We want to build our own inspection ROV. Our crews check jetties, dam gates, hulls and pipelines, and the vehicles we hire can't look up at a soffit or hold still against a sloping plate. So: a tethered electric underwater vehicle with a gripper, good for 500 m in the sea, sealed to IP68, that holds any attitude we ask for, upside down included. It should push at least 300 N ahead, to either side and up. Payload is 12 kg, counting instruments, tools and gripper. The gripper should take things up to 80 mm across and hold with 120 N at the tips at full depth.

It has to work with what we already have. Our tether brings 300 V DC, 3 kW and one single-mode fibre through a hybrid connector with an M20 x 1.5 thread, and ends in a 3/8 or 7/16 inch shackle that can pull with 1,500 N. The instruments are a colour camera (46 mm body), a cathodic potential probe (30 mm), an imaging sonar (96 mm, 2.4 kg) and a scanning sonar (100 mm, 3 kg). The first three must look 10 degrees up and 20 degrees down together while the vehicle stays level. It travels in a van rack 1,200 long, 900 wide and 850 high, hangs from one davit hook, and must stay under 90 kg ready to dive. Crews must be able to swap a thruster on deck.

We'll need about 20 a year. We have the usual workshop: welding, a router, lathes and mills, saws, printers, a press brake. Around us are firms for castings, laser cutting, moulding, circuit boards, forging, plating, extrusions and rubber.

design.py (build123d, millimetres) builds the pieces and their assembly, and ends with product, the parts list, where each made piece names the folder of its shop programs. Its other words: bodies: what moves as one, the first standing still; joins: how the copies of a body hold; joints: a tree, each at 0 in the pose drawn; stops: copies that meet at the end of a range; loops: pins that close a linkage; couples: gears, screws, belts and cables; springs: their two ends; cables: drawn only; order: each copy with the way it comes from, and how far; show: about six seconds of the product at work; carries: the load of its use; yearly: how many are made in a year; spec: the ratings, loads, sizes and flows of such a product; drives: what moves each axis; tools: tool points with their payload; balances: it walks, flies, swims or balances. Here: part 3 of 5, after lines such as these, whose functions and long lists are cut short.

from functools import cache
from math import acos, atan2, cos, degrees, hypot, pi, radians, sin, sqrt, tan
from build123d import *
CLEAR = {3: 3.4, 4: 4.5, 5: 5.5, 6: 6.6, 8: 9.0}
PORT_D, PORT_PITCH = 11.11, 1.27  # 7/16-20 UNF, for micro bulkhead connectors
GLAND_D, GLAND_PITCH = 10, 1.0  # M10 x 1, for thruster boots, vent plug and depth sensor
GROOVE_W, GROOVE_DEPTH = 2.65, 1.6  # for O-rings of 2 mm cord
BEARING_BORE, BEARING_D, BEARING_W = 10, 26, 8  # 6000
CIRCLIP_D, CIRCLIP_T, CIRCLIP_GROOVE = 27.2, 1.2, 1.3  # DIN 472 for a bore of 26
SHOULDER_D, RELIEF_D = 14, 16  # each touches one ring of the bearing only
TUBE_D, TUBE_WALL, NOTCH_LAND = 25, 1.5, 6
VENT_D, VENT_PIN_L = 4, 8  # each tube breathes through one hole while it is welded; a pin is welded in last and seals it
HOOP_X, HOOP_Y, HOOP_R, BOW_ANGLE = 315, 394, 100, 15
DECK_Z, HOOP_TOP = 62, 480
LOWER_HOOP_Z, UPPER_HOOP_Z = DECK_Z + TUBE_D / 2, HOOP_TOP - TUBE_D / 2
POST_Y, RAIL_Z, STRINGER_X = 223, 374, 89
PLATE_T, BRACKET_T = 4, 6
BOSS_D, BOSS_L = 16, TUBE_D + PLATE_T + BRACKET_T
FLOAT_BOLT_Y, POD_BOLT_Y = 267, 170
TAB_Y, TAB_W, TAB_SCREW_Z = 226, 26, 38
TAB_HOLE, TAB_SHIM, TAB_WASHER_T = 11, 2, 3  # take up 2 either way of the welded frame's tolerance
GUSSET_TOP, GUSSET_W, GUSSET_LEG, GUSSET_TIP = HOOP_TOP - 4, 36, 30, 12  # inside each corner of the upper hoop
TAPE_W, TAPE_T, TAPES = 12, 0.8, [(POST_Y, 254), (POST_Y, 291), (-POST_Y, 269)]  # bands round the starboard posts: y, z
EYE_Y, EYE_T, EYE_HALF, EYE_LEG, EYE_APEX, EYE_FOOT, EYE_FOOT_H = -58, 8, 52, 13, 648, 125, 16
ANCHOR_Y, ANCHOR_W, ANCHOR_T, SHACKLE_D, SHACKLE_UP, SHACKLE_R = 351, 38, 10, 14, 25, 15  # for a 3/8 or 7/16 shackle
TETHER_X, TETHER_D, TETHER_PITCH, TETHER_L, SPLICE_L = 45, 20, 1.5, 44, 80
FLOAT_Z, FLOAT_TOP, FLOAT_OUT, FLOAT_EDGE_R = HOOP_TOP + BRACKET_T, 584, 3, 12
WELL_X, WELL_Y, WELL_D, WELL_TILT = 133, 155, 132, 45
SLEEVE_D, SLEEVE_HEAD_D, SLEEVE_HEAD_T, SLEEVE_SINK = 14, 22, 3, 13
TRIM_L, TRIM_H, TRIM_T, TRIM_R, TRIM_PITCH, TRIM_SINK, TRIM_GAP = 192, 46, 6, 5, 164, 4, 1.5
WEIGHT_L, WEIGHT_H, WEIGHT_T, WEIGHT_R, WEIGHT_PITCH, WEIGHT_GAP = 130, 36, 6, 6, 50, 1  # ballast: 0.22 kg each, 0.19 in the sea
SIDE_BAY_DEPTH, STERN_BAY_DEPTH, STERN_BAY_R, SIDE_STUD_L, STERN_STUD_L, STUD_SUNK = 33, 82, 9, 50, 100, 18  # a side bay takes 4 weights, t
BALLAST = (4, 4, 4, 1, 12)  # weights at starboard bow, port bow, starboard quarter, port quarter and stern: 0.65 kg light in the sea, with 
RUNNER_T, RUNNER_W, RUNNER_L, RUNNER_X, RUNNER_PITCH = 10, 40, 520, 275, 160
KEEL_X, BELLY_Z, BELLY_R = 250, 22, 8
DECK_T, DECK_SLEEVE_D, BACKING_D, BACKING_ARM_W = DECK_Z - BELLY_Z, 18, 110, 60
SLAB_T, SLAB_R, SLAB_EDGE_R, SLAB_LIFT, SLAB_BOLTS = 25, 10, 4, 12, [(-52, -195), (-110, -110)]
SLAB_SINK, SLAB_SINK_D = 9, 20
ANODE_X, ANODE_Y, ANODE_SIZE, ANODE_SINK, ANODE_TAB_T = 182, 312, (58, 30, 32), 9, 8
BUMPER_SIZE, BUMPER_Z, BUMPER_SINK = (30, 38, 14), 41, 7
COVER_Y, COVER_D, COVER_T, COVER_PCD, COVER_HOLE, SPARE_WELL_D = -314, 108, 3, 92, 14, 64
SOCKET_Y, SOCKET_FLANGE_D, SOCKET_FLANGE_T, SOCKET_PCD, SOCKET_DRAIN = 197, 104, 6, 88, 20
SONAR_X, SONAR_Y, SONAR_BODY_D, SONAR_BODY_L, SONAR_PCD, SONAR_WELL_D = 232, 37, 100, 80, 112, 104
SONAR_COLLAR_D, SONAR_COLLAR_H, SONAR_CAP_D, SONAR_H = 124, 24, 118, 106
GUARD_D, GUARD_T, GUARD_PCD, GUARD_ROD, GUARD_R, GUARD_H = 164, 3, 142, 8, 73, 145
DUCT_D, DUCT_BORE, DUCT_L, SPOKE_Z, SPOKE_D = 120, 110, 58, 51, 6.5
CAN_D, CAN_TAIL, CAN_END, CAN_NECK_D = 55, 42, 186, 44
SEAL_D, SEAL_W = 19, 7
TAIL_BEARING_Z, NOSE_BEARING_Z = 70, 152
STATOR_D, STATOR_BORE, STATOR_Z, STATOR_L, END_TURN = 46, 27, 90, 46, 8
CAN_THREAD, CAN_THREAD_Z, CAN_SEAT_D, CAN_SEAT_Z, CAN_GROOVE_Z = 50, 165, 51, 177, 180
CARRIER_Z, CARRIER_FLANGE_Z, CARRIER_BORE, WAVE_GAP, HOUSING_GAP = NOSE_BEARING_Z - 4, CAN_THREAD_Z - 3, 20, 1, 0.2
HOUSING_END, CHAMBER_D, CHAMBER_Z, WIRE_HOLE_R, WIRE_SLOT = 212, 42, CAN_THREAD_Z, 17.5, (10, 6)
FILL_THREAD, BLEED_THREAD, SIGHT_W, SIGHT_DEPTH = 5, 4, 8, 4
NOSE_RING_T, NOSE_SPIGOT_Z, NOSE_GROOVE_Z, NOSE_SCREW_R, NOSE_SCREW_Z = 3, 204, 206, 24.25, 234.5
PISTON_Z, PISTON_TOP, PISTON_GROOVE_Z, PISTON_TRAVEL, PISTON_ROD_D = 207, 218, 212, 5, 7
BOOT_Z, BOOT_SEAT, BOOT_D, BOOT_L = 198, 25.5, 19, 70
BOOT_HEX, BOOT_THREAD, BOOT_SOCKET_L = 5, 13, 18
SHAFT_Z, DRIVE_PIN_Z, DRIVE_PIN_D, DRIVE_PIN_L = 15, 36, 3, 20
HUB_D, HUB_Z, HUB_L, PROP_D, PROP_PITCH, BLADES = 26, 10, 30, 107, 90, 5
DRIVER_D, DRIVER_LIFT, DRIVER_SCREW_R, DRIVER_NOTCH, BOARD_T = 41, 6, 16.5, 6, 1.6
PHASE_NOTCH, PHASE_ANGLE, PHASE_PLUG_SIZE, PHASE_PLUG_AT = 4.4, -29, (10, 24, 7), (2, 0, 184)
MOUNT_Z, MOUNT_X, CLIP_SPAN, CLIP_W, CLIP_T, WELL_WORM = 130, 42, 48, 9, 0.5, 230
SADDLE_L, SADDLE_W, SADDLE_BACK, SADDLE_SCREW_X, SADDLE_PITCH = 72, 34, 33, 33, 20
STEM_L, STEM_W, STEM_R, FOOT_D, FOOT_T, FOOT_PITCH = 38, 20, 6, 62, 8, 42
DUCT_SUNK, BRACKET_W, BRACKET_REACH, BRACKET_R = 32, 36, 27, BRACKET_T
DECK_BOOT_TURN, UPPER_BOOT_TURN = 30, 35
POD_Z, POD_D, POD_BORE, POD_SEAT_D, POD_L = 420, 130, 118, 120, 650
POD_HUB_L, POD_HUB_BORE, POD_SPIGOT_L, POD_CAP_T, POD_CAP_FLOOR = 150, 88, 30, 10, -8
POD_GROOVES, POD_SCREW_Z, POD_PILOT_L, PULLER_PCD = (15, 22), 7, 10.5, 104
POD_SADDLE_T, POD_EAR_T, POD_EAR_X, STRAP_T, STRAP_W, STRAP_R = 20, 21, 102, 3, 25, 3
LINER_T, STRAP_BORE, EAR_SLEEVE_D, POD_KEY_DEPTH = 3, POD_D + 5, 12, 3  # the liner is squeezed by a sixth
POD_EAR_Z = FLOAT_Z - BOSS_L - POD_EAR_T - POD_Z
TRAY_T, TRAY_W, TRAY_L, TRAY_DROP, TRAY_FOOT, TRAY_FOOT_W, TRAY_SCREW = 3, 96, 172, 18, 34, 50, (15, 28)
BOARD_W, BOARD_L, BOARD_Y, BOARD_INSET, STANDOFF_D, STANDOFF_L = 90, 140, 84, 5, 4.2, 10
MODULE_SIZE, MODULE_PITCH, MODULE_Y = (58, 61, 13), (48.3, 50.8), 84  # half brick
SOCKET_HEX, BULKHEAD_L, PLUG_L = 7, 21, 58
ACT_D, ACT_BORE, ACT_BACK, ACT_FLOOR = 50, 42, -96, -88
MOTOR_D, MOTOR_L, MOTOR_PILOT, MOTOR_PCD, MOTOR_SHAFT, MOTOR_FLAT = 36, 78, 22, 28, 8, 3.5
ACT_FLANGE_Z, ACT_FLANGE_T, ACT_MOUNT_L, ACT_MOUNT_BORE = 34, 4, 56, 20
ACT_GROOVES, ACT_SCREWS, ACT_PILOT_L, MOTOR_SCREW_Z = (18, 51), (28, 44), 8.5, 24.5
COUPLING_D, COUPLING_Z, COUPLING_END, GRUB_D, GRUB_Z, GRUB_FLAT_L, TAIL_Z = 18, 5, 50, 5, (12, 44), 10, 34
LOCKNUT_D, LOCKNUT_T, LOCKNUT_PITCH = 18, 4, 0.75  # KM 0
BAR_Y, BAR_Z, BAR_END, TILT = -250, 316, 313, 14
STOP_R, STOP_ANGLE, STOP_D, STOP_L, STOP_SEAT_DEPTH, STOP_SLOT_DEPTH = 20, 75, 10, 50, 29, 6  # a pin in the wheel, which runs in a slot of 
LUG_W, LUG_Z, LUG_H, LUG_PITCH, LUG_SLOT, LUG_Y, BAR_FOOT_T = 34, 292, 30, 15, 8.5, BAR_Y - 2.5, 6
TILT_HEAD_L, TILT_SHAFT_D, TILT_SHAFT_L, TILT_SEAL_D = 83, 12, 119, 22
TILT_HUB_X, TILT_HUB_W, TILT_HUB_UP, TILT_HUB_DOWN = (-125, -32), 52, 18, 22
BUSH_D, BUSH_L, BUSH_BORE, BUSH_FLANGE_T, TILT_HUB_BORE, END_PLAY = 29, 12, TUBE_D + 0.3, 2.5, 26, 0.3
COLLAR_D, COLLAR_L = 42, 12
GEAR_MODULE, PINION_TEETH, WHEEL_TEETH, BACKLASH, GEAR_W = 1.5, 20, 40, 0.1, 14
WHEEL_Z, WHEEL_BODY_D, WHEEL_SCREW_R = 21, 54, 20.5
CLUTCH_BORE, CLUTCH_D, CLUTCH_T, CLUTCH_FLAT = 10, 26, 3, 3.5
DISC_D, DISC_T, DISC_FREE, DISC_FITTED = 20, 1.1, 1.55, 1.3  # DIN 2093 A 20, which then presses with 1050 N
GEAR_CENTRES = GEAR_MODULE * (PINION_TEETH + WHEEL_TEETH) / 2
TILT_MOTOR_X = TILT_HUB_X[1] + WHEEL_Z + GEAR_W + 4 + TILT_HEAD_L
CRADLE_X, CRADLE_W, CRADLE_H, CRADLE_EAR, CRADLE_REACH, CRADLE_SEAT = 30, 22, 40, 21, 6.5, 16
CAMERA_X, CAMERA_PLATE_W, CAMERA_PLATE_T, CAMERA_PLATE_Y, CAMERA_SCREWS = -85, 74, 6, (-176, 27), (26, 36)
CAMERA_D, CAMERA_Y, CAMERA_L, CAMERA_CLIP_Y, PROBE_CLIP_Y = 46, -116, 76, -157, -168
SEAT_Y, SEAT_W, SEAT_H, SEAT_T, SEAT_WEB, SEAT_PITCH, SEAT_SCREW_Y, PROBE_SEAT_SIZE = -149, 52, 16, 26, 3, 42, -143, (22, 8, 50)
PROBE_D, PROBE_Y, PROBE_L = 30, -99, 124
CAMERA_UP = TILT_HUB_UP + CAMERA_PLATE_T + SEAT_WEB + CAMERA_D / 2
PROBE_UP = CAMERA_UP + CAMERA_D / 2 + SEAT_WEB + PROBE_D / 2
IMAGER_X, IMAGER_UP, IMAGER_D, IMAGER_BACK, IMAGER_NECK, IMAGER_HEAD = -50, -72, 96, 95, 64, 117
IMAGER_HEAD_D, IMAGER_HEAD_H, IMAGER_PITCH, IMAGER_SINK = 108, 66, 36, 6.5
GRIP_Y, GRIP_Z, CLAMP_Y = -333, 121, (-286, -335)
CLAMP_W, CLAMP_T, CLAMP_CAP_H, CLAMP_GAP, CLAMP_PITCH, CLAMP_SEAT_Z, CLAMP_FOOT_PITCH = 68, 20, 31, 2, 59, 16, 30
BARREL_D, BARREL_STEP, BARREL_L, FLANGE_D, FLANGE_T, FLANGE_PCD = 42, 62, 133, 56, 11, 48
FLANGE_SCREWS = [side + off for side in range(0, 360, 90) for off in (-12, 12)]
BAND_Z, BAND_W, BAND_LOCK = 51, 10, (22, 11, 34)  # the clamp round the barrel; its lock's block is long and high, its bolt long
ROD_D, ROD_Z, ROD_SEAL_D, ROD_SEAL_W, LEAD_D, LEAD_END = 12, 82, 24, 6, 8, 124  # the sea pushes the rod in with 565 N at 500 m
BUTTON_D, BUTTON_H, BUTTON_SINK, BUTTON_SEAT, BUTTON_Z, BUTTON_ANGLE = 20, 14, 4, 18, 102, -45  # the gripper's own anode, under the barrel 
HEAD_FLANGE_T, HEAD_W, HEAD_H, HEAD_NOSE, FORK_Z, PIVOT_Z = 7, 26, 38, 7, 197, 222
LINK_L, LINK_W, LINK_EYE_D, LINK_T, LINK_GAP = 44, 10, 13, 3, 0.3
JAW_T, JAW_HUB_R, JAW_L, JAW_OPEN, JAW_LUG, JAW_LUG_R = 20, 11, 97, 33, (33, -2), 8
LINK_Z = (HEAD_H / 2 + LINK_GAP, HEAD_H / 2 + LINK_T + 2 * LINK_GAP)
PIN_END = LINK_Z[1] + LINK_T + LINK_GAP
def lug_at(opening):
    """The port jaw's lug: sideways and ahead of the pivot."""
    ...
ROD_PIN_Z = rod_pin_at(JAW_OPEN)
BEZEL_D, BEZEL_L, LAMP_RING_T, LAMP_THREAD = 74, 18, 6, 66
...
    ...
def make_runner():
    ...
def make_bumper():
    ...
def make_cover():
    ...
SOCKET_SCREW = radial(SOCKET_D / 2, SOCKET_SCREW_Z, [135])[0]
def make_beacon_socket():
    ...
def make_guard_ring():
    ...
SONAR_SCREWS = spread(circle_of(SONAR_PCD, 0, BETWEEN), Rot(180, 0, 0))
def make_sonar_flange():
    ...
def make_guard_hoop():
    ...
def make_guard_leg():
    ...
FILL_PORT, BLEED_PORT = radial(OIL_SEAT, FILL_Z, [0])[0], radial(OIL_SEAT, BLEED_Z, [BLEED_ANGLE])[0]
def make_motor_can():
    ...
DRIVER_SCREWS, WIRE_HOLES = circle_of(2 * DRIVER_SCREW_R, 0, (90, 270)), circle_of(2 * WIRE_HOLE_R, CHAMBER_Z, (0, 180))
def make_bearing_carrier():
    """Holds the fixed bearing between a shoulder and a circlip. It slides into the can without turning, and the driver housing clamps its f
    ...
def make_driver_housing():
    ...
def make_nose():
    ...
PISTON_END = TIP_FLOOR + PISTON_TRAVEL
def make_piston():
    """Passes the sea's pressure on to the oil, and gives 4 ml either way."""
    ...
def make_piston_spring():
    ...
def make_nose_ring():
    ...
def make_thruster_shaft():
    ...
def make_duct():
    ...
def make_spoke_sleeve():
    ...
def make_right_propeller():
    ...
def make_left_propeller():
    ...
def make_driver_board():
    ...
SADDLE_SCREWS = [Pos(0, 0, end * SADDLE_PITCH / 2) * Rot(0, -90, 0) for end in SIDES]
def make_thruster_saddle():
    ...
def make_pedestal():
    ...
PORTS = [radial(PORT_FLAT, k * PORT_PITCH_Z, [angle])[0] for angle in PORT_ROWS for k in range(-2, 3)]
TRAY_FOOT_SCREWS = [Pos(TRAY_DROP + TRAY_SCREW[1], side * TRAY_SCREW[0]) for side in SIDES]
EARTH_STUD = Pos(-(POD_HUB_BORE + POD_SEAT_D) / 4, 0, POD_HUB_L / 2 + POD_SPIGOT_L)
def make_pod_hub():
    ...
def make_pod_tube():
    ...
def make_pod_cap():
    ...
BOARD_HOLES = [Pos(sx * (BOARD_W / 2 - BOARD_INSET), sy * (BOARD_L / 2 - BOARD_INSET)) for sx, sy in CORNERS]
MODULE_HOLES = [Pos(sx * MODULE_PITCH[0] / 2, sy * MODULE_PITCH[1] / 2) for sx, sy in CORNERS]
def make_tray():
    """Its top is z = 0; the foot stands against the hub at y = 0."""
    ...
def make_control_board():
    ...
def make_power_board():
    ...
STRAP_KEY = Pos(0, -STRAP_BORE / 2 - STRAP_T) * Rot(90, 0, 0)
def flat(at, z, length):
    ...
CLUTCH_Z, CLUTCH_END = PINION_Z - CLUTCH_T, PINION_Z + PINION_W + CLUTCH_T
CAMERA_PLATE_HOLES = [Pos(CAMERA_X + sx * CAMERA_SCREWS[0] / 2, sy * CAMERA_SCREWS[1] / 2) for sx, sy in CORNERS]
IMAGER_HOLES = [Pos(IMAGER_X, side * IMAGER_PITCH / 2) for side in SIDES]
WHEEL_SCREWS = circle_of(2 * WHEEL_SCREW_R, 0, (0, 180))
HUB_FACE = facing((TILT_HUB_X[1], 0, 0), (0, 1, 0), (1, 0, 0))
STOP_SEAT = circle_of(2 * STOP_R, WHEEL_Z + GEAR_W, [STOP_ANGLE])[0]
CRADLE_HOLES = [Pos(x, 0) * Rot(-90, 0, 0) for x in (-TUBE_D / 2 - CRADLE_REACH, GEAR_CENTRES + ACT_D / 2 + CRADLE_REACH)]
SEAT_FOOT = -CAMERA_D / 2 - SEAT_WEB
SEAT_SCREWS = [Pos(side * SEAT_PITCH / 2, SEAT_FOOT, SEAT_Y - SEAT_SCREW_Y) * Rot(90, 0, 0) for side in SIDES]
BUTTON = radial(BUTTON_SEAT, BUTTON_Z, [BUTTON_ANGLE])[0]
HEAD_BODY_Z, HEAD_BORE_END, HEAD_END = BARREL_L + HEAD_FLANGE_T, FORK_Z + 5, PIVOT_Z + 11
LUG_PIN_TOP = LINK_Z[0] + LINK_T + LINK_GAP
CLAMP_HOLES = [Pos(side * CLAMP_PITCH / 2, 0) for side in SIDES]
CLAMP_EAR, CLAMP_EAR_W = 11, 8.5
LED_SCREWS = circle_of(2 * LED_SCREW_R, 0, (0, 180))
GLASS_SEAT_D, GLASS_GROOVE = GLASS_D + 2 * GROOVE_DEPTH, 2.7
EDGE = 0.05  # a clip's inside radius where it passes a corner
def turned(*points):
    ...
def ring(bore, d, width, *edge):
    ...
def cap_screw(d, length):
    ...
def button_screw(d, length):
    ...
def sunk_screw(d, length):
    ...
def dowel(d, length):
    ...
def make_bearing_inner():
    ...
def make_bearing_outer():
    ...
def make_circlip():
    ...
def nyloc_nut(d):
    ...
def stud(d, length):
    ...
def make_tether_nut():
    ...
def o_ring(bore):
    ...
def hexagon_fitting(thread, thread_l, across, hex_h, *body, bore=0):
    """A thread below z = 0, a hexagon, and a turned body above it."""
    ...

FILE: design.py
def make_bulkhead():
    return hexagon_fitting(PORT_D, 13, 19, SOCKET_HEX, (15.5, SOCKET_HEX), (15.5, BULKHEAD_L))


def make_plug():
    """The locking sleeve with its moulded plug; z = 0 is the bulkhead's seat."""
    with BuildPart() as plug:
        revolve(profile((15.5, SOCKET_HEX + 1), (21, SOCKET_HEX + 1, C05), (21, PLUG_L - 6, C1), (12, PLUG_L - 6), (10, PLUG_L), (0, PLUG_L), (0, BULKHEAD_L), (15.5, BULKHEAD_L)), Axis.Z)
        with Locations((0, 0, PLUG_L - 6)), PolarLocations(10.7, 14):
            bored(1.6, 30)
    return plug.part


def make_penetrator():
    return hexagon_fitting(GLAND_D, 6, 12, 6, (11, 6), (9, 22))


def make_vent_plug():
    return hexagon_fitting(GLAND_D, 12, 17, 4, (14, 4), (13, 5))


def make_fill_valve():
    return hexagon_fitting(FILL_THREAD, 5, 8, 5, (7, 5), (7, 9, C05))


def make_phase_plug():
    """Both halves, mated and latched."""
    wide, long, high = PHASE_PLUG_SIZE
    with BuildPart() as plug:
        Box(wide, long, high)
        with Locations((0, 0, high / 2)):
            Box(wide / 3, long / 2, 2, align=UP)
    return plug.part


def make_button_anode():
    return turned((CLEAR[4], 0), (BUTTON_D, 0), (BUTTON_D, BUTTON_H, R(3)), (8, BUTTON_H), (8, BUTTON_H - BUTTON_SINK), (CLEAR[4], BUTTON_H - BUTTON_SINK))


def make_depth_sensor():
    return hexagon_fitting(GLAND_D, 18, 17, 6, (15, 6), (15, 16, C1))


def make_tether_connector():
    """The receptacle, with the potted splice that parts the tether's cores from its fibre."""
    return hexagon_fitting(TETHER_D, TETHER_L, 27, 8, (26, 8), (26, SPLICE_L, R(2)))


def make_boot():
    return turned((0, BOOT_SOCKET_L), (BOOT_THREAD, BOOT_SOCKET_L), (BOOT_THREAD, BOOT_HEX + 0.5), (BOOT_D, BOOT_HEX + 0.5), (BOOT_D, 36), (11, BOOT_L), (0, BOOT_L))


def make_boot_socket():
    return hexagon_fitting(GLAND_D, 5, 16, BOOT_HEX, (BOOT_THREAD, BOOT_HEX), (BOOT_THREAD, BOOT_SOCKET_L))


def make_stator():
    z0, z1 = STATOR_Z, STATOR_Z + STATOR_L
    return turned((STATOR_BORE, z0), (STATOR_BORE + 2, z0), (STATOR_BORE + 2, z0 - END_TURN, R(2)), (STATOR_D - 5, z0 - END_TURN, R(2)), (STATOR_D - 5, z0), (STATOR_D - 0.05, z0),
                  (STATOR_D - 0.05, z1), (STATOR_D - 5, z1), (STATOR_D - 5, z1 + END_TURN, R(2)), (STATOR_BORE + 2, z1 + END_TURN, R(2)), (STATOR_BORE + 2, z1), (STATOR_BORE, z1))


def make_gearmotor():
    with BuildPart() as motor:
        revolve(profile((0, -MOTOR_L), (MOTOR_D, -MOTOR_L, C1), (MOTOR_D, 0, C05), (MOTOR_PILOT - 0.04, 0), (MOTOR_PILOT - 0.04, 2), (MOTOR_SHAFT + 0.1, 2), (MOTOR_SHAFT + 0.1, -8), (0, -8)), Axis.Z)
        with Locations(*circle_of(MOTOR_PCD, 0, BETWEEN)):
            bored(3, 7)
    return motor.part


def make_motor_shaft():
    with BuildPart() as shaft:
        revolve(profile((0, -7.9), (MOTOR_SHAFT - 0.02, -7.9), (MOTOR_SHAFT - 0.02, 20, C05), (0, 20)), Axis.Z)
        flat(MOTOR_FLAT, 13, 14)
    return shaft.part

def hose_clip(circles, worm, angle, along=0):
    """A worm-drive clip drawn tight round the circles; its worm lies on circle number worm, at that angle, or so far along the band from there."""
    x, y, r = circles[worm]
    with BuildPart() as clip:
        extrude(belt(circles, CLIP_T), CLIP_W / 2, both=True)
        with Locations(Pos(x, y) * Rot(0, 0, angle) * Pos(r + 3.6, along) * Rot(90, 0, 0)):
            Box(7, CLIP_W, 12)
            Box(5.4, CLIP_W - 1.6, 10.4, mode=Mode.SUBTRACT)
            with Locations((0, 0, 6)):
                Cylinder(3.4, 4, align=UP)
            with Locations((0, 0, 10)):
                Box(7, 1.2, 1.5, align=DOWN, mode=Mode.SUBTRACT)
                bored(3, 12)
        extrude(belt(circles, 0), CLIP_W, both=True, mode=Mode.SUBTRACT)
    return clip.part


ROUND_SADDLE = [(0, 0, CAN_D / 2), (SADDLE_BACK, -SADDLE_W / 2, EDGE), (SADDLE_BACK, SADDLE_W / 2, EDGE)]


def make_thruster_clip():
    """Its worm lies under the saddle, and is turned from outboard."""
    return hose_clip(ROUND_SADDLE, 1, 0, 6)


def make_well_clip():
    """Its worm is turned from below, through the frame's open side."""
    return hose_clip(ROUND_SADDLE, 0, WELL_WORM)


def strip_clip(d):
    far = d / 2 + LAMP_BRACKET_T
    return hose_clip([(0, 0, d / 2), (far, -LAMP_LEG_W / 2, EDGE), (far, LAMP_LEG_W / 2, EDGE)], 0, 100)


def make_camera_clip():
    low, half = SEAT_FOOT - CAMERA_PLATE_T, CAMERA_PLATE_W / 2
    return hose_clip([(0, 0, CAMERA_D / 2), (-half, SEAT_FOOT, EDGE), (-half, low, EDGE), (half, low, EDGE), (half, SEAT_FOOT, EDGE)], 0, 32)


def make_probe_clip():
    return hose_clip([(0, PROBE_UP - CAMERA_UP, PROBE_D / 2), (0, 0, CAMERA_D / 2)], 0, 90)


def make_barrel_band():
    length, high, bolt = BAND_LOCK
    with BuildPart() as band:
        Cylinder(ACT_D / 2 + 1, BAND_W, align=UP)
        with BuildSketch(Plane.YZ):
            with Locations((ACT_D / 2 + high / 2 - 2, BAND_W / 2)):
                RectangleRounded(high + 4, BAND_W + 1, 3)
        extrude(amount=length / 2, both=True)
        with BuildSketch(Plane.YZ):
            with Locations((ACT_D / 2 + high / 2, BAND_W / 2)):
                RegularPolygon(4.5, 6, major_radius=False)
        extrude(amount=bolt / 2, both=True)
        Cylinder(ACT_D / 2, 3 * BAND_W, mode=Mode.SUBTRACT)
    return band.part


def make_lamp_hood():
    """Stretched over the lamp, whose steps show through it."""
    bore = BEZEL_D - 3.5
    outside = [(60, HOOD_BACK), (78, -61, R(8)), (79, -47, R(10)), (HOOD_D, -37, R(14)), (HOOD_D - 2, -24, R(20)), (HOOD_D, -14, R(30)), (BEZEL_D + 6, HOOD_AHEAD, C05)]
    return turned(*outside, (BEZEL_D, HOOD_AHEAD), (bore, -2), (bore, -42), (67.4, -45), (67.4, -63), (53, HOOD_BACK))


def make_strap_liner():
    with BuildPart() as liner:
        with BuildSketch():
            Circle(STRAP_BORE / 2)
            Circle(STRAP_BORE / 2 - LINER_T, mode=Mode.SUBTRACT)
            split(bisect_by=Plane.XZ)
        extrude(amount=STRAP_W / 2, both=True)
        with Locations(STRAP_KEY):
            bored(8, STRAP_T + 2 * LINER_T)
    return liner.part


def make_wave_washer():
    return ring(21, BEARING_D - 0.4, WAVE_GAP + 0.2)


def make_heat_pad():
    with BuildPart() as pad:
        with BuildSketch():
            Circle(LED_BOARD_D / 2)
            Circle(LAMP_BORE / 2 - 3, mode=Mode.SUBTRACT)
            with Locations(*LED_SCREWS):
                Circle(CLEAR[3] / 2, mode=Mode.SUBTRACT)
        extrude(amount=PAD_T)
    return pad.part


def make_leak_probe():
    with BuildPart() as probe:
        Box(10, 8, 3, align=UP)
    return probe.part


def make_camera():
    return turned((0, 14), (PORT_D, 14), (PORT_D, 0), (CAMERA_D, 0, C1), (CAMERA_D, CAMERA_L - 14), (0, CAMERA_L - 14))


def make_camera_guard():
    """The camera's bright bezel and the hoop over its dome."""
    with BuildPart() as guard:
        revolve(profile((0, CAMERA_L - 14), (CAMERA_D + 2, CAMERA_L - 14, C05), (CAMERA_D + 2, CAMERA_L, C1), (0, CAMERA_L)), Axis.Z)
        with BuildSketch(Plane.XY.offset(CAMERA_L)):
            with Locations((20.5, 0)):
                Circle(2.5)
        revolve(axis=Axis((0, 0, CAMERA_L), (0, -1, 0)), revolution_arc=180)
    return guard.part


def make_camera_dome():
    return turned((0, CAMERA_L), (32, CAMERA_L), (32, CAMERA_L + 16, R(15)), (0, CAMERA_L + 16))


def make_probe():
    with BuildPart() as probe:
        revolve(profile((0, -50), (22, -50, C1), (22, -34), (20, -34), (20, 0), (PROBE_D, 0, C1), (PROBE_D, PROBE_L - 22), (PROBE_D - 1, PROBE_L - 21.5), (PROBE_D, PROBE_L - 21),
                        (PROBE_D, PROBE_L, C1), (0, PROBE_L)), Axis.Z)
        with BuildSketch():
            RegularPolygon(12, 6, major_radius=False)
        extrude(amount=-8)
    return probe.part


def make_probe_tip():
    return turned((0, PROBE_L), (20, PROBE_L), (5, PROBE_L + 32), (0, PROBE_L + 34))


def make_imaging_sonar():
    """z runs ahead along its axis, y up."""
    r, pad = IMAGER_D / 2, -IMAGER_UP - TILT_HUB_DOWN
    with BuildPart() as sonar:
        seams = [p for z in (IMAGER_NECK - 26, IMAGER_NECK - 10) for p in ((IMAGER_D, z), (IMAGER_D - 2, z + 1), (IMAGER_D, z + 2))]
        revolve(profile((0, 14 - IMAGER_BACK), (PORT_D, 14 - IMAGER_BACK), (PORT_D, -IMAGER_BACK), (IMAGER_D, -IMAGER_BACK, R(5)), *seams, (IMAGER_D, IMAGER_NECK),
                        (IMAGER_HEAD_H - 6, IMAGER_HEAD), (0, IMAGER_HEAD)), Axis.Z)
        with BuildPart(mode=Mode.PRIVATE) as head:
            half = IMAGER_HEAD_D / 2
            extrude(outline((-r + 12, IMAGER_NECK - 4), (r - 12, IMAGER_NECK - 4), (half, IMAGER_HEAD - 20, R(20)), (half, IMAGER_HEAD + half, R(half - 1)),
                            (-half, IMAGER_HEAD + half, R(half - 1)), (-half, IMAGER_HEAD - 20, R(20)), on=Plane.XZ), IMAGER_HEAD_H / 2, both=True)
            chamfer(head.faces().filter_by(Plane.XZ).edges(), 3)
            with BuildSketch(Plane.XZ):  # the arrays' window
                with Locations((0, IMAGER_HEAD + 1)):
                    Circle(half + 5)
                    Circle(half - 4, mode=Mode.SUBTRACT)
                with Locations((0, IMAGER_HEAD + 40)):
                    Rectangle(2 * half + 20, 50, mode=Mode.INTERSECT)
            extrude(amount=7, both=True, mode=Mode.SUBTRACT)
        add(head.part)
        with Locations((0, pad - 5, 0)):
            Box(24, 10, TILT_HUB_W)
        with Locations(*[Pos(0, pad, side * IMAGER_PITCH / 2) * Rot(-90, 0, 0) for side in SIDES]):
            tapped(6, 12)
    return sonar.part


def make_sonar_housing():
    with BuildPart() as housing:
        revolve(profile((0, 14 - SONAR_BODY_L), (PORT_D, 14 - SONAR_BODY_L), (PORT_D, -SONAR_BODY_L), (SONAR_BODY_D, -SONAR_BODY_L, C1), (SONAR_BODY_D, 0), (SONAR_COLLAR_D, 0, C05),
                        (SONAR_COLLAR_D, SONAR_COLLAR_H, C1), (12.1, SONAR_COLLAR_H), (12.1, 0), (0, 0)), Axis.Z)
        with Locations(*SONAR_SCREWS):
            bored(4, 10)
    return housing.part


def make_sonar_boot():
    inner = SONAR_CAP_D - 8
    return turned((inner, SONAR_COLLAR_H), (SONAR_CAP_D, SONAR_COLLAR_H), (SONAR_CAP_D - 2, SONAR_H, R(24)), (0, SONAR_H), (0, SONAR_H - 4), (inner - 2, SONAR_H - 4, R(20)))


def make_transducer():
    with BuildPart() as array:
        with Locations((0, 0, 0.1)):
            Cylinder(6, SONAR_COLLAR_H + 12, align=UP)
        with Locations((0, 0, SONAR_COLLAR_H + 10)):
            Box(90, 20, 40, align=UP)
    return array.part


def make_module():
    with BuildPart() as module:
        Box(*MODULE_SIZE, align=DOWN)
        with Locations(*MODULE_HOLES):
            bored(3, 8)
    return module.part


def make_anode():
    length, width, high = ANODE_SIZE
    with BuildPart() as anode:
        with BuildSketch():
            RectangleRounded(length, width, 4)
        extrude(amount=high)
        chamfer(anode.edges().group_by(Axis.Z)[-1], 2)
        with Locations((0, 0, high)):
            bored(12, ANODE_SINK)
            bored(CLEAR[6], high)
    return anode.part


def make_thumb_screw():
    return turned((0, -10), (6, -10), (6, 10), (11, 10), (11, 24, C1), (0, 24))


def make_deck_plug():
    return turned((0, -10), (6, -10), (6, 0), (12, 0), (12, 3, R(2)), (0, 3))


# ---------------------------------------------------------------- where each copy stands

FLIP = Rot(180, 0, 0)
HERE = Location()


def up(z):
    return Pos(0, 0, z)


# Thrusters 1 to 4 stand on the deck, 5 to 8 hang in the wells; each four go starboard bow, port bow, starboard stern, port stern
MOUNTS = [lower_mount(*c) for c in CORNERS] + [well(*c) * up(DUCT_SUNK + MOUNT_Z) for c in CORNERS]
BOOT_TURNS = [sx * DECK_BOOT_TURN for sx, _ in CORNERS] + [180 - sx * sy * UPPER_BOOT_TURN for sx, sy in CORNERS]
THRUSTERS = [mount * up(-MOUNT_Z) * Rot(0, 0, turn) for mount, turn in zip(MOUNTS, BOOT_TURNS)]
RIGHT_HANDED, LEFT_HANDED = (0, 3, 5, 6), (1, 2, 4, 7)

POD = facing((0, 0, POD_Z), (0, 0, -1), (0, 1, 0))
POD_ENDS = [POD * FLIP, POD]  # bow, stern
TRAYS = spread(POD_ENDS, facing((TRAY_DROP, 0, POD_HUB_L / 2 + POD_SPIGOT_L), (0, -1, 0), (-1, 0, 0)))
POD_BOARDS = spread(TRAYS, Pos(0, BOARD_Y, STANDOFF_L - TRAY_T))
POD_CAPS = spread(POD_ENDS, up(POD_L / 2 - POD_CAP_T))
POD_CLAMPS = [facing((0, end * POD_BOLT_Y, POD_Z), (1, 0, 0), (0, -1, 0)) for end in SIDES]

TILTED = Pos(0, BAR_Y, BAR_Z) * Rot(TILT, 0, 0)
AHEAD = Rot(90, 0, 0)
BAR = Pos(0, BAR_Y, BAR_Z)
PINION_TURN = (TILT * WHEEL_TEETH + 7 * 180) / PINION_TEETH  # brings its teeth into the wheel's gaps
TILT_DRIVE = BAR * facing((TILT_MOTOR_X, GEAR_CENTRES, 0), (0, -cos(radians(PINION_TURN)), sin(radians(PINION_TURN))), (-1, 0, 0))
CRADLE = BAR * facing((CRADLE_X, 0, 0), (0, 1, 0), (1, 0, 0))
COLLAR = BAR * facing((TILT_HUB_X[0] - BUSH_FLANGE_T - END_PLAY, 0, 0), (0, 0, -1), (-1, 0, 0))
CAMERA = TILTED * Pos(CAMERA_X, CAMERA_Y, CAMERA_UP) * AHEAD
CAMERA_SEAT = TILTED * Pos(CAMERA_X, SEAT_Y, CAMERA_UP) * AHEAD
PROBE = TILTED * Pos(CAMERA_X, PROBE_Y, PROBE_UP) * AHEAD
IMAGER = TILTED * Pos(IMAGER_X, 0, IMAGER_UP) * AHEAD

GRIPPER = Pos(0, GRIP_Y, GRIP_Z) * AHEAD
ACTUATORS = [TILT_DRIVE, GRIPPER]
PIVOT, ROD_PIN = Pos(0, GRIP_Y - PIVOT_Z, GRIP_Z), Pos(0, GRIP_Y - ROD_PIN_Z, GRIP_Z)
JAWS = [PIVOT * Rot(0, roll, 0) * Rot(0, 0, 180 - JAW_OPEN) for roll in (0, 180)]  # starboard, port
LUG_PINS = spread(JAWS, Pos(*JAW_LUG))
LINK_ANGLE = degrees(acos(lug_at(JAW_OPEN)[0] / LINK_L))
LINKS = [ROD_PIN * Rot(0, roll, 0) * Rot(0, 0, 180 + LINK_ANGLE) * level for roll in (0, 180) for level in (up(LINK_Z[0]), FLIP * up(LINK_Z[1]))]
PIN_ENDS = [*spread([PIVOT], up(HEAD_H / 2), FLIP * up(HEAD_H / 2)), *spread([ROD_PIN], up(PIN_END), FLIP * up(PIN_END)), *spread(LUG_PINS, up(LUG_PIN_TOP), FLIP * up(PIN_END))]
CLAMPS = [Pos(0, y, GRIP_Z) * AHEAD for y in CLAMP_Y]

# On a bow post at each lamp's height: x outboard, z up
LAMP_POSTS = [Pos(side * HOOP_X, -POST_Y, z) * Rot(0, 0, 90 - side * (90 + toe)) for side, z, toe in LAMP_AIMS]
LAMP_OUT = TUBE_D / 2 + LAMP_BRACKET_T + LAMP_NECK_D / 2
LAMP_NECKS = [post * facing((LAMP_OUT, -side * LAMP_AHEAD, 0), (-1, 0, 0), (0, -side, 0)) for post, (side, _, _) in zip(LAMP_POSTS, LAMP_AIMS)]
LAMPS = spread(LAMP_NECKS, up(-LAMP_CLIP_Z))
SONAR = GUARD * up(PLATE_T)
CONNECTORS = [*spread([POD], *PORTS), *spread(LAMPS, up(-LAMP_L) * FLIP), CAMERA * FLIP, IMAGER * up(-IMAGER_BACK) * FLIP, SONAR * up(-SONAR_BODY_L) * FLIP]
FIBRE_PORT, COPPER_PORTS = CONNECTORS[:1], CONNECTORS[1:]
BOOTS = spread(THRUSTERS, *radial(BOOT_SEAT, BOOT_Z, [0]))
SPOKES = radial(DUCT_D / 2, SPOKE_Z, QUARTERS)
BEARING_PAIR = [up(ACT_MOUNT_L), up(ACT_MOUNT_L + BEARING_W)]
BEARINGS = [*spread(THRUSTERS, up(TAIL_BEARING_Z), up(NOSE_BEARING_Z)), *spread([TILT_DRIVE], *BEARING_PAIR)]
STACKS = list(zip([*SIDE_BAYS, STERN_BAY], BALLAST))
BOSSES = [Pos(sx * STRINGER_X, sy * y, FLOAT_Z - BOSS_L) for y in (FLOAT_BOLT_Y, POD_BOLT_Y) for sx, sy in CORNERS]
LUGS = [facing((side * HOOP_X - PLATE_T / 2, LUG_Y, LUG_Z), (0, 1, 0), (1, 0, 0)) for side in SIDES]
ANCHOR = Pos(0, ANCHOR_Y, HOOP_TOP)
TETHER = ANCHOR * Pos(TETHER_X, 0) * FLIP
SLABS = [up(DECK_Z + SLAB_LIFT + k * SLAB_T) for k in range(3)]
SADDLE_SEATS = spread(spread(MOUNTS, *SADDLE_SCREWS), up(-SADDLE_SCREW_X))
EARS = spread(POD_CLAMPS, *[Pos(side * STRINGER_X, POD_EAR_Z) * AHEAD for side in SIDES])


def raised(seats, z):
    return spread(seats, up(z))


TUBES = {
    "Hoop half": [up(z) * Rot(0, 0, turn) for z in (LOWER_HOOP_Z, UPPER_HOOP_Z) for turn in (0, 180)],
    "Post": [facing((sx * HOOP_X, sy * POST_Y, (LOWER_HOOP_Z + UPPER_HOOP_Z) / 2), (0, 0, 1), (0, sx, 0)) for sx, sy in CORNERS],
    "Side rail": [facing((side * HOOP_X, 0, RAIL_Z), (0, -side, 0), (0, 0, 1)) for side in SIDES],
    "Stern bar": [Pos(0, POST_Y, BAR_Z)],
    "Stringer": [facing((side * STRINGER_X, 0, UPPER_HOOP_Z), (0, side, 0), (side, 0, 0)) for side in SIDES],
    "Cross tube": [Pos(side * (HOOP_X + STRINGER_X) / 2, EYE_Y, UPPER_HOOP_Z) * Rot(90, 0, 0) for side in SIDES],
}
TAB_SEATS = raised(DECK_SEATS["side tab"], TAB_SHIM + PLATE_T) + raised(DECK_SEATS["deck tab"] + STEM_TAB_SEATS, PLATE_T)
CLIP_SEATS = [up(end * CLIP_SPAN / 2) for end in SIDES]
AT = {
    # frame
    **TUBES,
    "Vent pin": [place * (HOOP_VENT if name == "Hoop half" else TUBE_VENT) * FLIP for name, places in TUBES.items() for place in places],
    "Boss": BOSSES,
    "Side tab": spread(DECK_SEATS["side tab"], Pos(0, DECK_Z - TAB_SCREW_Z, TAB_SHIM)),
    "Anode tab": spread(ANODES, Rot(0, 0, 90)),
    "Deck tab": [seat * Rot(0, 0, turn) for seat, turn in zip(DECK_SEATS["deck tab"], (180, 0))],
    "Stem tab": [up(DECK_Z)],
    "Bar lug": LUGS,
    "Lifting eye": [Pos(0, EYE_Y + EYE_T / 2, 0) * AHEAD],
    "Anchor plate": [ANCHOR],
    "Corner gusset": [Pos(sx * CORNER_CENTRE[0], sy * CORNER_CENTRE[1], GUSSET_TOP - BRACKET_T) * Rot(0, 0, sy * (90 - sx * (90 - CORNER_HALF))) for sx, sy in CORNERS],
    "Anchor lug": [ANCHOR * facing((-ANCHOR_T / 2, 0, ANCHOR_T), (0, 1, 0), (1, 0, 0))],
    "Thruster bracket": [well(*c) * Pos(MOUNT_X, 0, DUCT_SUNK + BRACKET_KNEE) * Rot(0, 180 - WELL_TILT, 0) * Rot(0, 0, 180) for c in CORNERS],
    "Tether connector": [TETHER],
    "Tether nut": [ANCHOR * Pos(TETHER_X, 0, ANCHOR_T)],
    # floats
    "Top float": [HERE],
    "Bottom float": [HERE],
    "Insert": sum(DECK_SEATS.values(), []) + sum(TOP_SEATS.values(), []),
    "Gripper block": [HERE],
    "Deck sleeve": PEDESTAL_SEATS,
    "Bow plate": [up(BELLY_Z - PLATE_T)],
    "Backing disc": raised(PEDESTALS[2:], -DECK_T - PLATE_T),
    "Backing screw": raised(BACKING_SEATS, PLATE_T),
    "Float sleeve": raised(FLOAT_BOLTS, FLOAT_Z),
    "Float bolt": raised(FLOAT_BOLTS, FLOAT_Z + SLEEVE_L + SLEEVE_HEAD_T),
    "Trim plate": (LOWER_TRIMS + UPPER_TRIMS)[0::2],
    "Trim blank": (LOWER_TRIMS + UPPER_TRIMS)[1::2],
    "Trim screw": raised(DECK_SEATS["trim"] + TOP_SEATS["trim"], TRIM_T),
    "Ballast weight": [bay * up(k * WEIGHT_T) for bay, count in STACKS for k in range(count)],
    "Side stud": raised(TOP_SEATS["side bay"], SIDE_STUD_L - STUD_SUNK),
    "Stern stud": raised(TOP_SEATS["stern bay"], STERN_STUD_L - STUD_SUNK),
    "Ballast nut": spread([bay * up(count * WEIGHT_T) for bay, count in STACKS], *WEIGHT_HOLES),
    "Runner": RUNNERS,
    "Runner screw": raised(DECK_SEATS["runner"], RUNNER_T),
    "Tab shim": DECK_SEATS["side tab"],
    "Tab washer": TAB_SEATS,
    "Tab screw": raised(TAB_SEATS, TAB_WASHER_T),
    "Bumper": [BUMPER],
    "Bumper washer": [BUMPER * up(BUMPER_SIZE[2] - BUMPER_SINK)],
    "Bumper screw": [BUMPER * up(BUMPER_SIZE[2] - BUMPER_SINK + 1.6)],
    "Slab spacer": DECK_SEATS["slab"],
    "Trim slab": SLABS,
    "Port slab": SLABS,
    "Slab washer": raised(DECK_SEATS["slab"], SLAB_LIFT + 3 * SLAB_T - SLAB_SINK),
    "Slab bolt": raised(DECK_SEATS["slab"], SLAB_LIFT + 3 * SLAB_T - SLAB_SINK + 1.6),
    "Anode": raised(ANODES, ANODE_TAB_T),
    "Anode screw": raised(ANODES, ANODE_TAB_T + ANODE_SIZE[2] - ANODE_SINK),
    "Deck plug": DECK_SEATS["plug"],
    "Deck washer": DECK_SEATS["bolt"],
    "Deck bolt": raised(DECK_SEATS["bolt"], 1.6),
    "Cover": [COVER],
    "Beacon socket": [SOCKET],
    "Thumb screw": [SOCKET * SOCKET_SCREW],
    "Fitting screw": raised(TOP_SEATS["cover"], COVER_T) + raised(TOP_SEATS["socket"], SOCKET_FLANGE_T) + raised(TOP_SEATS["guard"], PLATE_T + GUARD_T),
    "Sonar flange": [GUARD],
    "Guard ring": [SONAR],
    "Guard hoop": [SONAR * up(GUARD_T) * Rot(0, 0, -45)],
    "Guard leg": [SONAR * up(GUARD_T) * Rot(0, 0, turn) for turn in (45, 225)],
    "Sonar housing": [SONAR],
    "Sonar boot": [SONAR],
    "Sonar transducer": [SONAR],
    "Sonar screw": spread([GUARD], *SONAR_SCREWS),
    # thrusters
    "Motor can": THRUSTERS,
    "Bearing carrier": THRUSTERS,
    "Wave washer": raised(THRUSTERS, TAIL_BEARING_Z - WAVE_GAP),
    "Circlip": raised(THRUSTERS, NOSE_BEARING_Z - CIRCLIP_T),
    "Shaft washer": raised(THRUSTERS, NOSE_BEARING_Z + BEARING_W),
    "Shaft screw": raised(THRUSTERS, NOSE_BEARING_Z + BEARING_W + 1),
    "Oil screw": spread(THRUSTERS, BLEED_PORT),
    "Fill valve": spread(THRUSTERS, FILL_PORT),
    "Driver housing": THRUSTERS,
    "Nose": THRUSTERS,
    "Nose ring": raised(THRUSTERS, HOUSING_END),
    "Nose screw": spread(THRUSTERS, *circle_of(2 * NOSE_SCREW_R, NOSE_SCREW_Z, BETWEEN)),
    "Piston": THRUSTERS,
    "Piston O-ring": raised(THRUSTERS, PISTON_GROOVE_Z + GROOVE_W / 2),
    "Piston spring": raised(THRUSTERS, PISTON_TOP),
    "Piston washer": raised(THRUSTERS, PISTON_END),
    "Piston screw": raised(THRUSTERS, PISTON_END + 1),
    "Can O-ring": raised(THRUSTERS, CAN_GROOVE_Z + GROOVE_W / 2),
    "Spigot O-ring": raised(THRUSTERS, NOSE_GROOVE_Z + GROOVE_W / 2) + spread(ACTUATORS, *[up(z + GROOVE_W / 2) for z in ACT_GROOVES]),
    "Stator": THRUSTERS,
    "Rotor": raised(THRUSTERS, STATOR_Z),
    "Thruster shaft": THRUSTERS,
    "Bearing inner": BEARINGS,
    "Bearing outer": BEARINGS,
    "Shaft seal": raised(THRUSTERS, CAN_TAIL),
    "Right propeller": [THRUSTERS[k] for k in RIGHT_HANDED],
    "Left propeller": [THRUSTERS[k] for k in LEFT_HANDED],
    "Drive pin": spread(THRUSTERS, *radial(-DRIVE_PIN_L / 2, DRIVE_PIN_Z, [0])),
    "Propeller washer": spread(THRUSTERS, up(HUB_Z) * FLIP),
    "Propeller screw": spread(THRUSTERS, up(HUB_Z - 1) * FLIP),
    "Duct": THRUSTERS,
    "Spoke sleeve": spread(THRUSTERS, *radial(CAN_NECK_D / 2, SPOKE_Z, QUARTERS)),
    "Duct spoke": spread(THRUSTERS, *SPOKES),
    "Driver board": raised(THRUSTERS, CHAMBER_Z + DRIVER_LIFT),
    "Driver spacer": spread(raised(THRUSTERS, CHAMBER_Z), *DRIVER_SCREWS),
    "Driver screw": spread(raised(THRUSTERS, CHAMBER_Z + DRIVER_LIFT + BOARD_T), *DRIVER_SCREWS),
    "Phase plug": spread(THRUSTERS, Pos(*PHASE_PLUG_AT)),
    "Boot socket": BOOTS,
    "Boot": BOOTS,
    "Thruster saddle": MOUNTS,
    "Saddle washer": SADDLE_SEATS,
    "Saddle screw": raised(SADDLE_SEATS[:8], 1),
    "Bracket screw": raised(SADDLE_SEATS[8:], 1),
    "Thruster clip": spread([mount * (FLIP if sx > 0 else HERE) for mount, (sx, _) in zip(MOUNTS[:4], CORNERS)], *CLIP_SEATS),
    "Well clip": spread([mount * (FLIP if sx * sy < 0 else HERE) for mount, (sx, sy) in zip(MOUNTS[4:], CORNERS)], *CLIP_SEATS),
    "Pedestal": PEDESTALS,
    "Pedestal screw": raised(PEDESTAL_SEATS, FOOT_T),
    # pod
    "Pod hub": [POD],
    "Pod tube": raised(POD_ENDS, POD_HUB_L / 2),
    "Pod cap": POD_CAPS,
    "Pod O-ring": spread(POD_ENDS, *[up(POD_HUB_L / 2 + z + GROOVE_W / 2) for z in POD_GROOVES]) + spread(POD_CAPS, *[up(-z - GROOVE_W / 2) for z in POD_GROOVES]),
    "Pod screw": spread(POD_ENDS, *radial(POD_D / 2, POD_HUB_L / 2 + POD_SCREW_Z, THIRDS)) + spread(POD_CAPS, *radial(POD_D / 2, -POD_SCREW_Z, THIRDS)),
    "Vent plug": raised(POD_CAPS[1:], POD_CAP_T),
    "Depth sensor": raised(POD_CAPS[:1], POD_CAP_T),
    "Tray": TRAYS,
    "Tray screw": spread(raised(POD_ENDS, POD_HUB_L / 2 + POD_SPIGOT_L + TRAY_T), *TRAY_FOOT_SCREWS),
    "Earth washer": [POD * EARTH_STUD],
    "Earth screw": [POD * EARTH_STUD * up(0.8)],
    "Leak probe": [TRAYS[0] * Pos(0, TRAY_T, 4 - TRAY_FOOT) * Rot(-90, 0, 0)],
    "Standoff": spread(raised(POD_BOARDS, -STANDOFF_L), *BOARD_HOLES),
    "Control board": POD_BOARDS[:1],
    "Power board": POD_BOARDS[1:],
    "Board screw": spread(raised(POD_BOARDS, BOARD_T), *BOARD_HOLES),
    "Multiplexer": [TRAYS[0] * Pos(0, MODULE_Y, -TRAY_T)],
    "Converter": [TRAYS[1] * Pos(0, MODULE_Y, -TRAY_T)],

    "Module screw": spread(spread(TRAYS, Pos(0, MODULE_Y)), *MODULE_HOLES),
    "Pod saddle": POD_CLAMPS,
    "Pod strap": POD_CLAMPS,
    "Strap liner": POD_CLAMPS,
    "Ear sleeve": raised(EARS, -POD_EAR_T),
    "Strap bolt": raised(EARS, STRAP_T),
    "Key screw": [POD_CLAMPS[1] * STRAP_KEY],
    "Bulkhead": COPPER_PORTS,
    "Plug": COPPER_PORTS,
    "Fibre bulkhead": FIBRE_PORT,
    "Fibre plug": FIBRE_PORT,
    # actuators: the tilt's, then the gripper's
    "Actuator can": ACTUATORS,
    "Motor mount": ACTUATORS,
    "Coupling": ACTUATORS,
    "Locknut": raised(ACTUATORS, ACT_MOUNT_L - LOCKNUT_T),
    "Coupling screw": spread(ACTUATORS, *[radial(MOTOR_FLAT + 5, z, [0])[0] for z in GRUB_Z]),
    "Motor screw": spread(ACTUATORS, *circle_of(MOTOR_PCD, MOTOR_SCREW_Z, BETWEEN)),
    "Actuator screw": spread(ACTUATORS, *[place for z in ACT_SCREWS for place in radial(ACT_D / 2, z, THIRDS)]),
    "Penetrator": spread(ACTUATORS, up(ACT_BACK) * FLIP),
    "Tilt motor": [TILT_DRIVE],
    "Tilt motor shaft": [TILT_DRIVE],
    "Grip motor": [GRIPPER],
    "Grip motor shaft": [GRIPPER],
    # camera tilt
    "Tilt head": [TILT_DRIVE],
    "Tilt shaft": [TILT_DRIVE],
    "Tilt seal": [TILT_DRIVE * up(TILT_HEAD_L - SEAL_W)],
    "Tilt hub": [TILTED],
    "Tilt bush": [TILTED * Pos(TILT_HUB_X[0], 0) * Rot(0, -90, 0)],
    "Tilt wheel": [TILTED * HUB_FACE],
    "Stop pin": [TILTED * HUB_FACE * STOP_SEAT * up(-STOP_SEAT_DEPTH)],
    "Wheel washer": raised(spread([TILTED * HUB_FACE], *WHEEL_SCREWS), WHEEL_Z + GEAR_W),
    "Wheel screw": raised(spread([TILTED * HUB_FACE], *WHEEL_SCREWS), WHEEL_Z + GEAR_W + 1),
    "Tilt pinion": [TILT_DRIVE],
    "Clutch plate": spread([TILT_DRIVE], up(CLUTCH_Z), up(CLUTCH_END - CLUTCH_T)),
    "Clutch spring": [TILT_DRIVE * up(CLUTCH_END)],
    "Clutch nut": [TILT_DRIVE * up(CLUTCH_END + DISC_FITTED)],
    "Tilt cradle": [CRADLE],
    "Cradle cap": [CRADLE * FLIP],
    "Cradle screw": raised(spread([CRADLE * FLIP], *CRADLE_HOLES), CRADLE_SEAT),
    "Camera bar": [BAR * facing((BAR_END, 0, 0), (0, 0, 1), (-1, 0, 0))],
    "Bar plug": [BAR * facing((BAR_END, 0, 0), (0, 0, 1), (-1, 0, 0))],
    "Bar stub": [BAR * facing((-BAR_END, 0, 0), (0, 0, 1), (1, 0, 0))],
    "Bar collar": [COLLAR],
    "Collar screw": spread([COLLAR], *radial(TUBE_D / 2 + 8, COLLAR_L / 2, [0])),
    "Bar foot": [BAR * facing((x, 0, 0), (0, 1, 0), (1, 0, 0)) for x in (-BAR_END, BAR_END - BAR_FOOT_T)],
    "Lug screw": [on_side(side, HOOP_X + PLATE_T / 2, LUG_Y + k * LUG_PITCH / 2, LUG_Z) for side in SIDES for k in SIDES],
    "Camera plate": [TILTED * up(TILT_HUB_UP)],
    "Plate screw": spread([TILTED * up(TILT_HUB_UP + CAMERA_PLATE_T)], *CAMERA_PLATE_HOLES),
    "Camera seat": [CAMERA_SEAT],
    "Probe seat": [CAMERA_SEAT],
    "Seat screw": raised(spread([CAMERA_SEAT], *SEAT_SCREWS), CAMERA_PLATE_T),
    "Camera clip": [CAMERA_SEAT * up(SEAT_Y - CAMERA_CLIP_Y)],
    "Probe clip": [CAMERA_SEAT * up(SEAT_Y - PROBE_CLIP_Y)],
    "Camera": [CAMERA],
    "Camera guard": [CAMERA],
    "Camera dome": [CAMERA],
    "Probe": [PROBE],
    "Probe tip": [PROBE],
    "Imaging sonar": [IMAGER],
    "Imager screw": spread([TILTED * up(TILT_HUB_UP - IMAGER_SINK)], *IMAGER_HOLES),
    # gripper
    "Barrel": [GRIPPER],
    "Barrel band": [GRIPPER * up(BAND_Z)],
    "Gripper anode": [GRIPPER * BUTTON],
    "Gripper anode screw": [GRIPPER * BUTTON * up(BUTTON_H - BUTTON_SINK)],
    "Lead screw": [GRIPPER],
    "Thrust bearing inner": spread([GRIPPER], *BEARING_PAIR),
    "Thrust bearing outer": spread([GRIPPER], *BEARING_PAIR),
    "Push rod": [GRIPPER],
    "Rod seal": [GRIPPER * up(BARREL_L - ROD_SEAL_W)],
    "Jaw head": [GRIPPER],
    "Flange screw": spread([GRIPPER], *circle_of(FLANGE_PCD, HEAD_BODY_Z, FLANGE_SCREWS)),
    "Jaw": JAWS,
    "Jaw link": LINKS,
    "Pivot pin": [PIVOT],
    "Rod pin": [ROD_PIN],
    "Lug pin": LUG_PINS,
    "Pin washer": PIN_ENDS,
    "Pin screw": raised(PIN_ENDS, 1),
    "Gripper clamp": CLAMPS,
    "Clamp cap": CLAMPS,
    "Clamp foot screw": raised(CLAMP_SEATS, CLAMP_SEAT_Z),
    "Clamp screw": spread(spread(CLAMPS, *CLAMP_HOLES), Pos(0, CLAMP_GAP / 2 + CLAMP_EAR) * Rot(-90, 0, 0)),
    # lamps
    "Lamp body": LAMPS,
    "Bezel": LAMPS,
    "Lamp ring": raised(LAMPS, -BEZEL_L - LAMP_RING_T),
    "Lamp glass": raised(LAMPS, GLASS_Z - GLASS_T),
    "Lamp gasket": raised(LAMPS, GLASS_SEAT_Z),
    "Lamp O-ring": raised(LAMPS, GLASS_Z - 0.5 - GLASS_GROOVE / 2),
    "Heat pad": raised(LAMPS, LED_FLOOR),
    "LED board": raised(LAMPS, LED_FLOOR + PAD_T),
    "LED screw": spread(raised(LAMPS, LED_FLOOR + PAD_T + BOARD_T), *LED_SCREWS),
    "Lamp hood": [LAMPS[2]],
    "Tape band": [Pos(-HOOP_X, y, z) for y, z in TAPES],
    "Lamp bracket": [post * facing(((TUBE_D + LAMP_BRACKET_T) / 2, 0, 0), (0, -side, 0), (-side, 0, 0)) for post, (side, _, _) in zip(LAMP_POSTS, LAMP_AIMS)],
    "Post clip": [post * up(LAMP_CLIP_UP) * Rot(0 if side > 0 else 180, 0, 0) for post, (side, _, _) in zip(LAMP_POSTS, LAMP_AIMS)],
    "Lamp clip": [neck * Rot(0 if side > 0 else 180, 0, 0) for neck, (side, _, _) in zip(LAMP_NECKS, LAMP_AIMS)],
}


def copies(name, shape):
    return [place * shape for place in AT[name]]


if __name__ == "__main__":
    assembly = Compound(children=[
        *copies("Hoop half", make_hoop_half()),  # Hoop half
        *copies("Post", make_post()),  # Post
        *copies("Side rail", make_side_rail()),  # Side rail
        *copies("Stern bar", make_stern_bar()),  # Stern bar
        *copies("Stringer", make_stringer()),  # Stringer
        *copies("Cross tube", make_cross_tube()),  # Cross tube
        *copies("Vent pin", dowel(VENT_D, VENT_PIN_L)),  # Vent pin
        *copies("Boss", make_boss()),  # Boss
        *copies("Side tab", make_side_tab()),  # Side tab
        *copies("Deck tab", make_deck_tab()),  # Deck tab
        *copies("Stem tab", make_stem_tab()),  # Stem tab
        *copies("Anode tab", make_anode_tab()),  # Anode tab
        *copies("Bar lug", make_bar_lug()),  # Bar lug
        *copies("Lifting eye", make_lifting_eye()),  # Lifting eye
        *copies("Anchor plate", make_anchor_plate()),  # Anchor plate
        *copies("Corner gusset", make_corner_gusset()),  # Corner gusset
        *copies("Anchor lug", make_anchor_lug()),  # Anchor lug
        *copies("Thruster bracket", make_thruster_bracket()),  # Thruster bracket
        *copies("Tether connector", make_tether_connector()),  # Tether connector
        *copies("Tether nut", make_tether_nut()),  # Tether nut
        *copies("Top float", make_top_float()),  # Top float
        *copies("Bottom float", make_bottom_float()),  # Bottom float
        *copies("Insert", make_insert()),  # Insert
        *copies("Gripper block", make_gripper_block()),  # Gripper block
        *copies("Deck sleeve", make_deck_sleeve()),  # Deck sleeve
        *copies("Bow plate", make_bow_plate()),  # Bow plate
        *copies("Backing disc", make_backing_disc()),  # Backing disc
        *copies("Backing screw", button_screw(6, 16)),  # Backing screw
        *copies("Float sleeve", make_float_sleeve()),  # Float sleeve
        *copies("Float bolt", cap_screw(8, 100)),  # Float bolt
        *copies("Trim plate", make_trim_plate()),  # Trim plate
        *copies("Trim blank", make_trim_blank()),  # Trim blank
        *copies("Trim screw", sunk_screw(6, 25)),  # Trim screw
        *copies("Ballast weight", make_ballast_weight()),  # Ballast weight
        *copies("Side stud", stud(6, SIDE_STUD_L)),  # Side stud
        *copies("Stern stud", stud(6, STERN_STUD_L)),  # Stern stud
        *copies("Ballast nut", nyloc_nut(6)),  # Ballast nut
        *copies("Runner", make_runner()),  # Runner
        *copies("Runner screw", sunk_screw(6, 25)),  # Runner screw
        *copies("Tab shim", ring(6.4, 18, TAB_SHIM)),  # Tab shim
        *copies("Tab washer", ring(6.4, 17, TAB_WASHER_T)),  # Tab washer
        *copies("Tab screw", button_screw(6, 20)),  # Tab screw
        *copies("Bumper", make_bumper()),  # Bumper
        *copies("Bumper washer", ring(6.4, 12, 1.6)),  # Bumper washer
        *copies("Bumper screw", button_screw(6, 20)),  # Bumper screw
        *copies("Slab spacer", make_slab_spacer()),  # Slab spacer
        *copies("Trim slab", make_trim_slab()),  # Trim slab
        *copies("Port slab", make_port_slab()),  # Port slab
        *copies("Slab washer", ring(6.4, 18, 1.6)),  # Slab washer
        *copies("Slab bolt", cap_screw(6, 90)),  # Slab bolt
        *copies("Anode", make_anode()),  # Anode
        *copies("Anode screw", cap_screw(6, 30)),  # Anode screw
        *copies("Deck plug", make_deck_plug()),  # Deck plug
        *copies("Deck washer", ring(6.4, 18, 1.6)),  # Deck washer
        *copies("Deck bolt", cap_screw(6, 20)),  # Deck bolt
        *copies("Cover", make_cover()),  # Cover
        *copies("Beacon socket", make_beacon_socket()),  # Beacon socket
        *copies("Thumb screw", make_thumb_screw()),  # Thumb screw
        *copies("Fitting screw", button_screw(6, 20)),  # Fitting screw
        *copies("Sonar flange", make_sonar_flange()),  # Sonar flange
        *copies("Guard ring", make_guard_ring()),  # Guard ring
        *copies("Guard hoop", make_guard_hoop()),  # Guard hoop
        *copies("Guard leg", make_guard_leg()),  # Guard leg
        *copies("Sonar housing", make_sonar_housing()),  # Sonar housing
        *copies("Sonar boot", make_sonar_boot()),  # Sonar boot
        *copies("Sonar transducer", make_transducer()),  # Sonar transducer
        *copies("Sonar screw", sunk_screw(4, 12)),  # Sonar screw
        *copies("Motor can", make_motor_can()),  # Motor can
        *copies("Bearing carrier", make_bearing_carrier()),  # Bearing carrier
        *copies("Wave washer", make_wave_washer()),  # Wave washer
        *copies("Circlip", make_circlip()),  # Circlip
        *copies("Shaft washer", ring(5.3, 15, 1)),  # Shaft washer
        *copies("Shaft screw", button_screw(5, 12)),  # Shaft screw
        *copies("Oil screw", button_screw(4, 5)),  # Oil screw
        *copies("Fill valve", make_fill_valve()),  # Fill valve
        *copies("Driver housing", make_driver_housing()),  # Driver housing
        *copies("Nose", make_nose()),  # Nose
        *copies("Nose ring", make_nose_ring()),  # Nose ring
        *copies("Nose screw", cap_screw(3, 30)),  # Nose screw
        *copies("Piston", make_piston()),  # Piston
        *copies("Piston O-ring", o_ring(28)),  # Piston O-ring
        *copies("Piston spring", make_piston_spring()),  # Piston spring
        *copies("Piston washer", ring(4.3, 12, 1)),  # Piston washer
        *copies("Piston screw", button_screw(4, 10)),  # Piston screw
        *copies("Can O-ring", o_ring(47)),  # Can O-ring
        *copies("Spigot O-ring", o_ring(38)),  # Spigot O-ring
        *copies("Stator", make_stator()),  # Stator
        *copies("Rotor", ring(SHOULDER_D + 0.04, STATOR_BORE - 1, STATOR_L, C03)),  # Rotor
        *copies("Thruster shaft", make_thruster_shaft()),  # Thruster shaft
        *copies("Bearing inner", make_bearing_inner()),  # Bearing inner
        *copies("Bearing outer", make_bearing_outer()),  # Bearing outer
        *copies("Shaft seal", ring(BEARING_BORE, SEAL_D, SEAL_W, C05)),  # Shaft seal
        *copies("Right propeller", make_right_propeller()),  # Right propeller
        *copies("Left propeller", make_left_propeller()),  # Left propeller
        *copies("Drive pin", dowel(DRIVE_PIN_D, DRIVE_PIN_L)),  # Drive pin
        *copies("Propeller washer", ring(5.3, 10, 1)),  # Propeller washer
        *copies("Propeller screw", button_screw(5, 16)),  # Propeller screw
        *copies("Duct", make_duct()),  # Duct
        *copies("Spoke sleeve", make_spoke_sleeve()),  # Spoke sleeve
        *copies("Duct spoke", sunk_screw(4, 45)),  # Duct spoke
        *copies("Driver board", make_driver_board()),  # Driver board
        *copies("Driver spacer", ring(3.2, 5, DRIVER_LIFT)),  # Driver spacer
        *copies("Driver screw", cap_screw(3, 12)),  # Driver screw
        *copies("Phase plug", make_phase_plug()),  # Phase plug
        *copies("Boot socket", make_boot_socket()),  # Boot socket
        *copies("Boot", make_boot()),  # Boot
        *copies("Thruster saddle", make_thruster_saddle()),  # Thruster saddle
        *copies("Saddle washer", ring(5.3, 10, 1)),  # Saddle washer
        *copies("Saddle screw", button_screw(5, 20)),  # Saddle screw
        *copies("Bracket screw", button_screw(5, 16)),  # Bracket screw
        *copies("Thruster clip", make_thruster_clip()),  # Thruster clip
        *copies("Well clip", make_well_clip()),  # Well clip
        *copies("Pedestal", make_pedestal()),  # Pedestal
        *copies("Pedestal screw", cap_screw(6, 20)),  # Pedestal screw
        *copies("Pod hub", make_pod_hub()),  # Pod hub
        *copies("Pod tube", make_pod_tube()),  # Pod tube
        *copies("Pod cap", make_pod_cap()),  # Pod cap
        *copies("Pod O-ring", o_ring(116)),  # Pod O-ring
        *copies("Pod screw", sunk_screw(5, 12)),  # Pod screw
        *copies("Vent plug", make_vent_plug()),  # Vent plug
        *copies("Depth sensor", make_depth_sensor()),  # Depth sensor
        *copies("Tray", make_tray()),  # Tray
        *copies("Tray screw", cap_screw(4, 10)),  # Tray screw
        *copies("Earth washer", ring(4.3, 8, 0.8)),  # Earth washer
        *copies("Earth screw", cap_screw(4, 8)),  # Earth screw
        *copies("Leak probe", make_leak_probe()),  # Leak probe
        *copies("Standoff", ring(3, STANDOFF_D, STANDOFF_L)),  # Standoff
        *copies("Control board", make_control_board()),  # Control board
        *copies("Power board", make_power_board()),  # Power board
        *copies("Board screw", cap_screw(3, 6)),  # Board screw
        *copies("Multiplexer", make_module()),  # Multiplexer
        *copies("Converter", make_module()),  # Converter
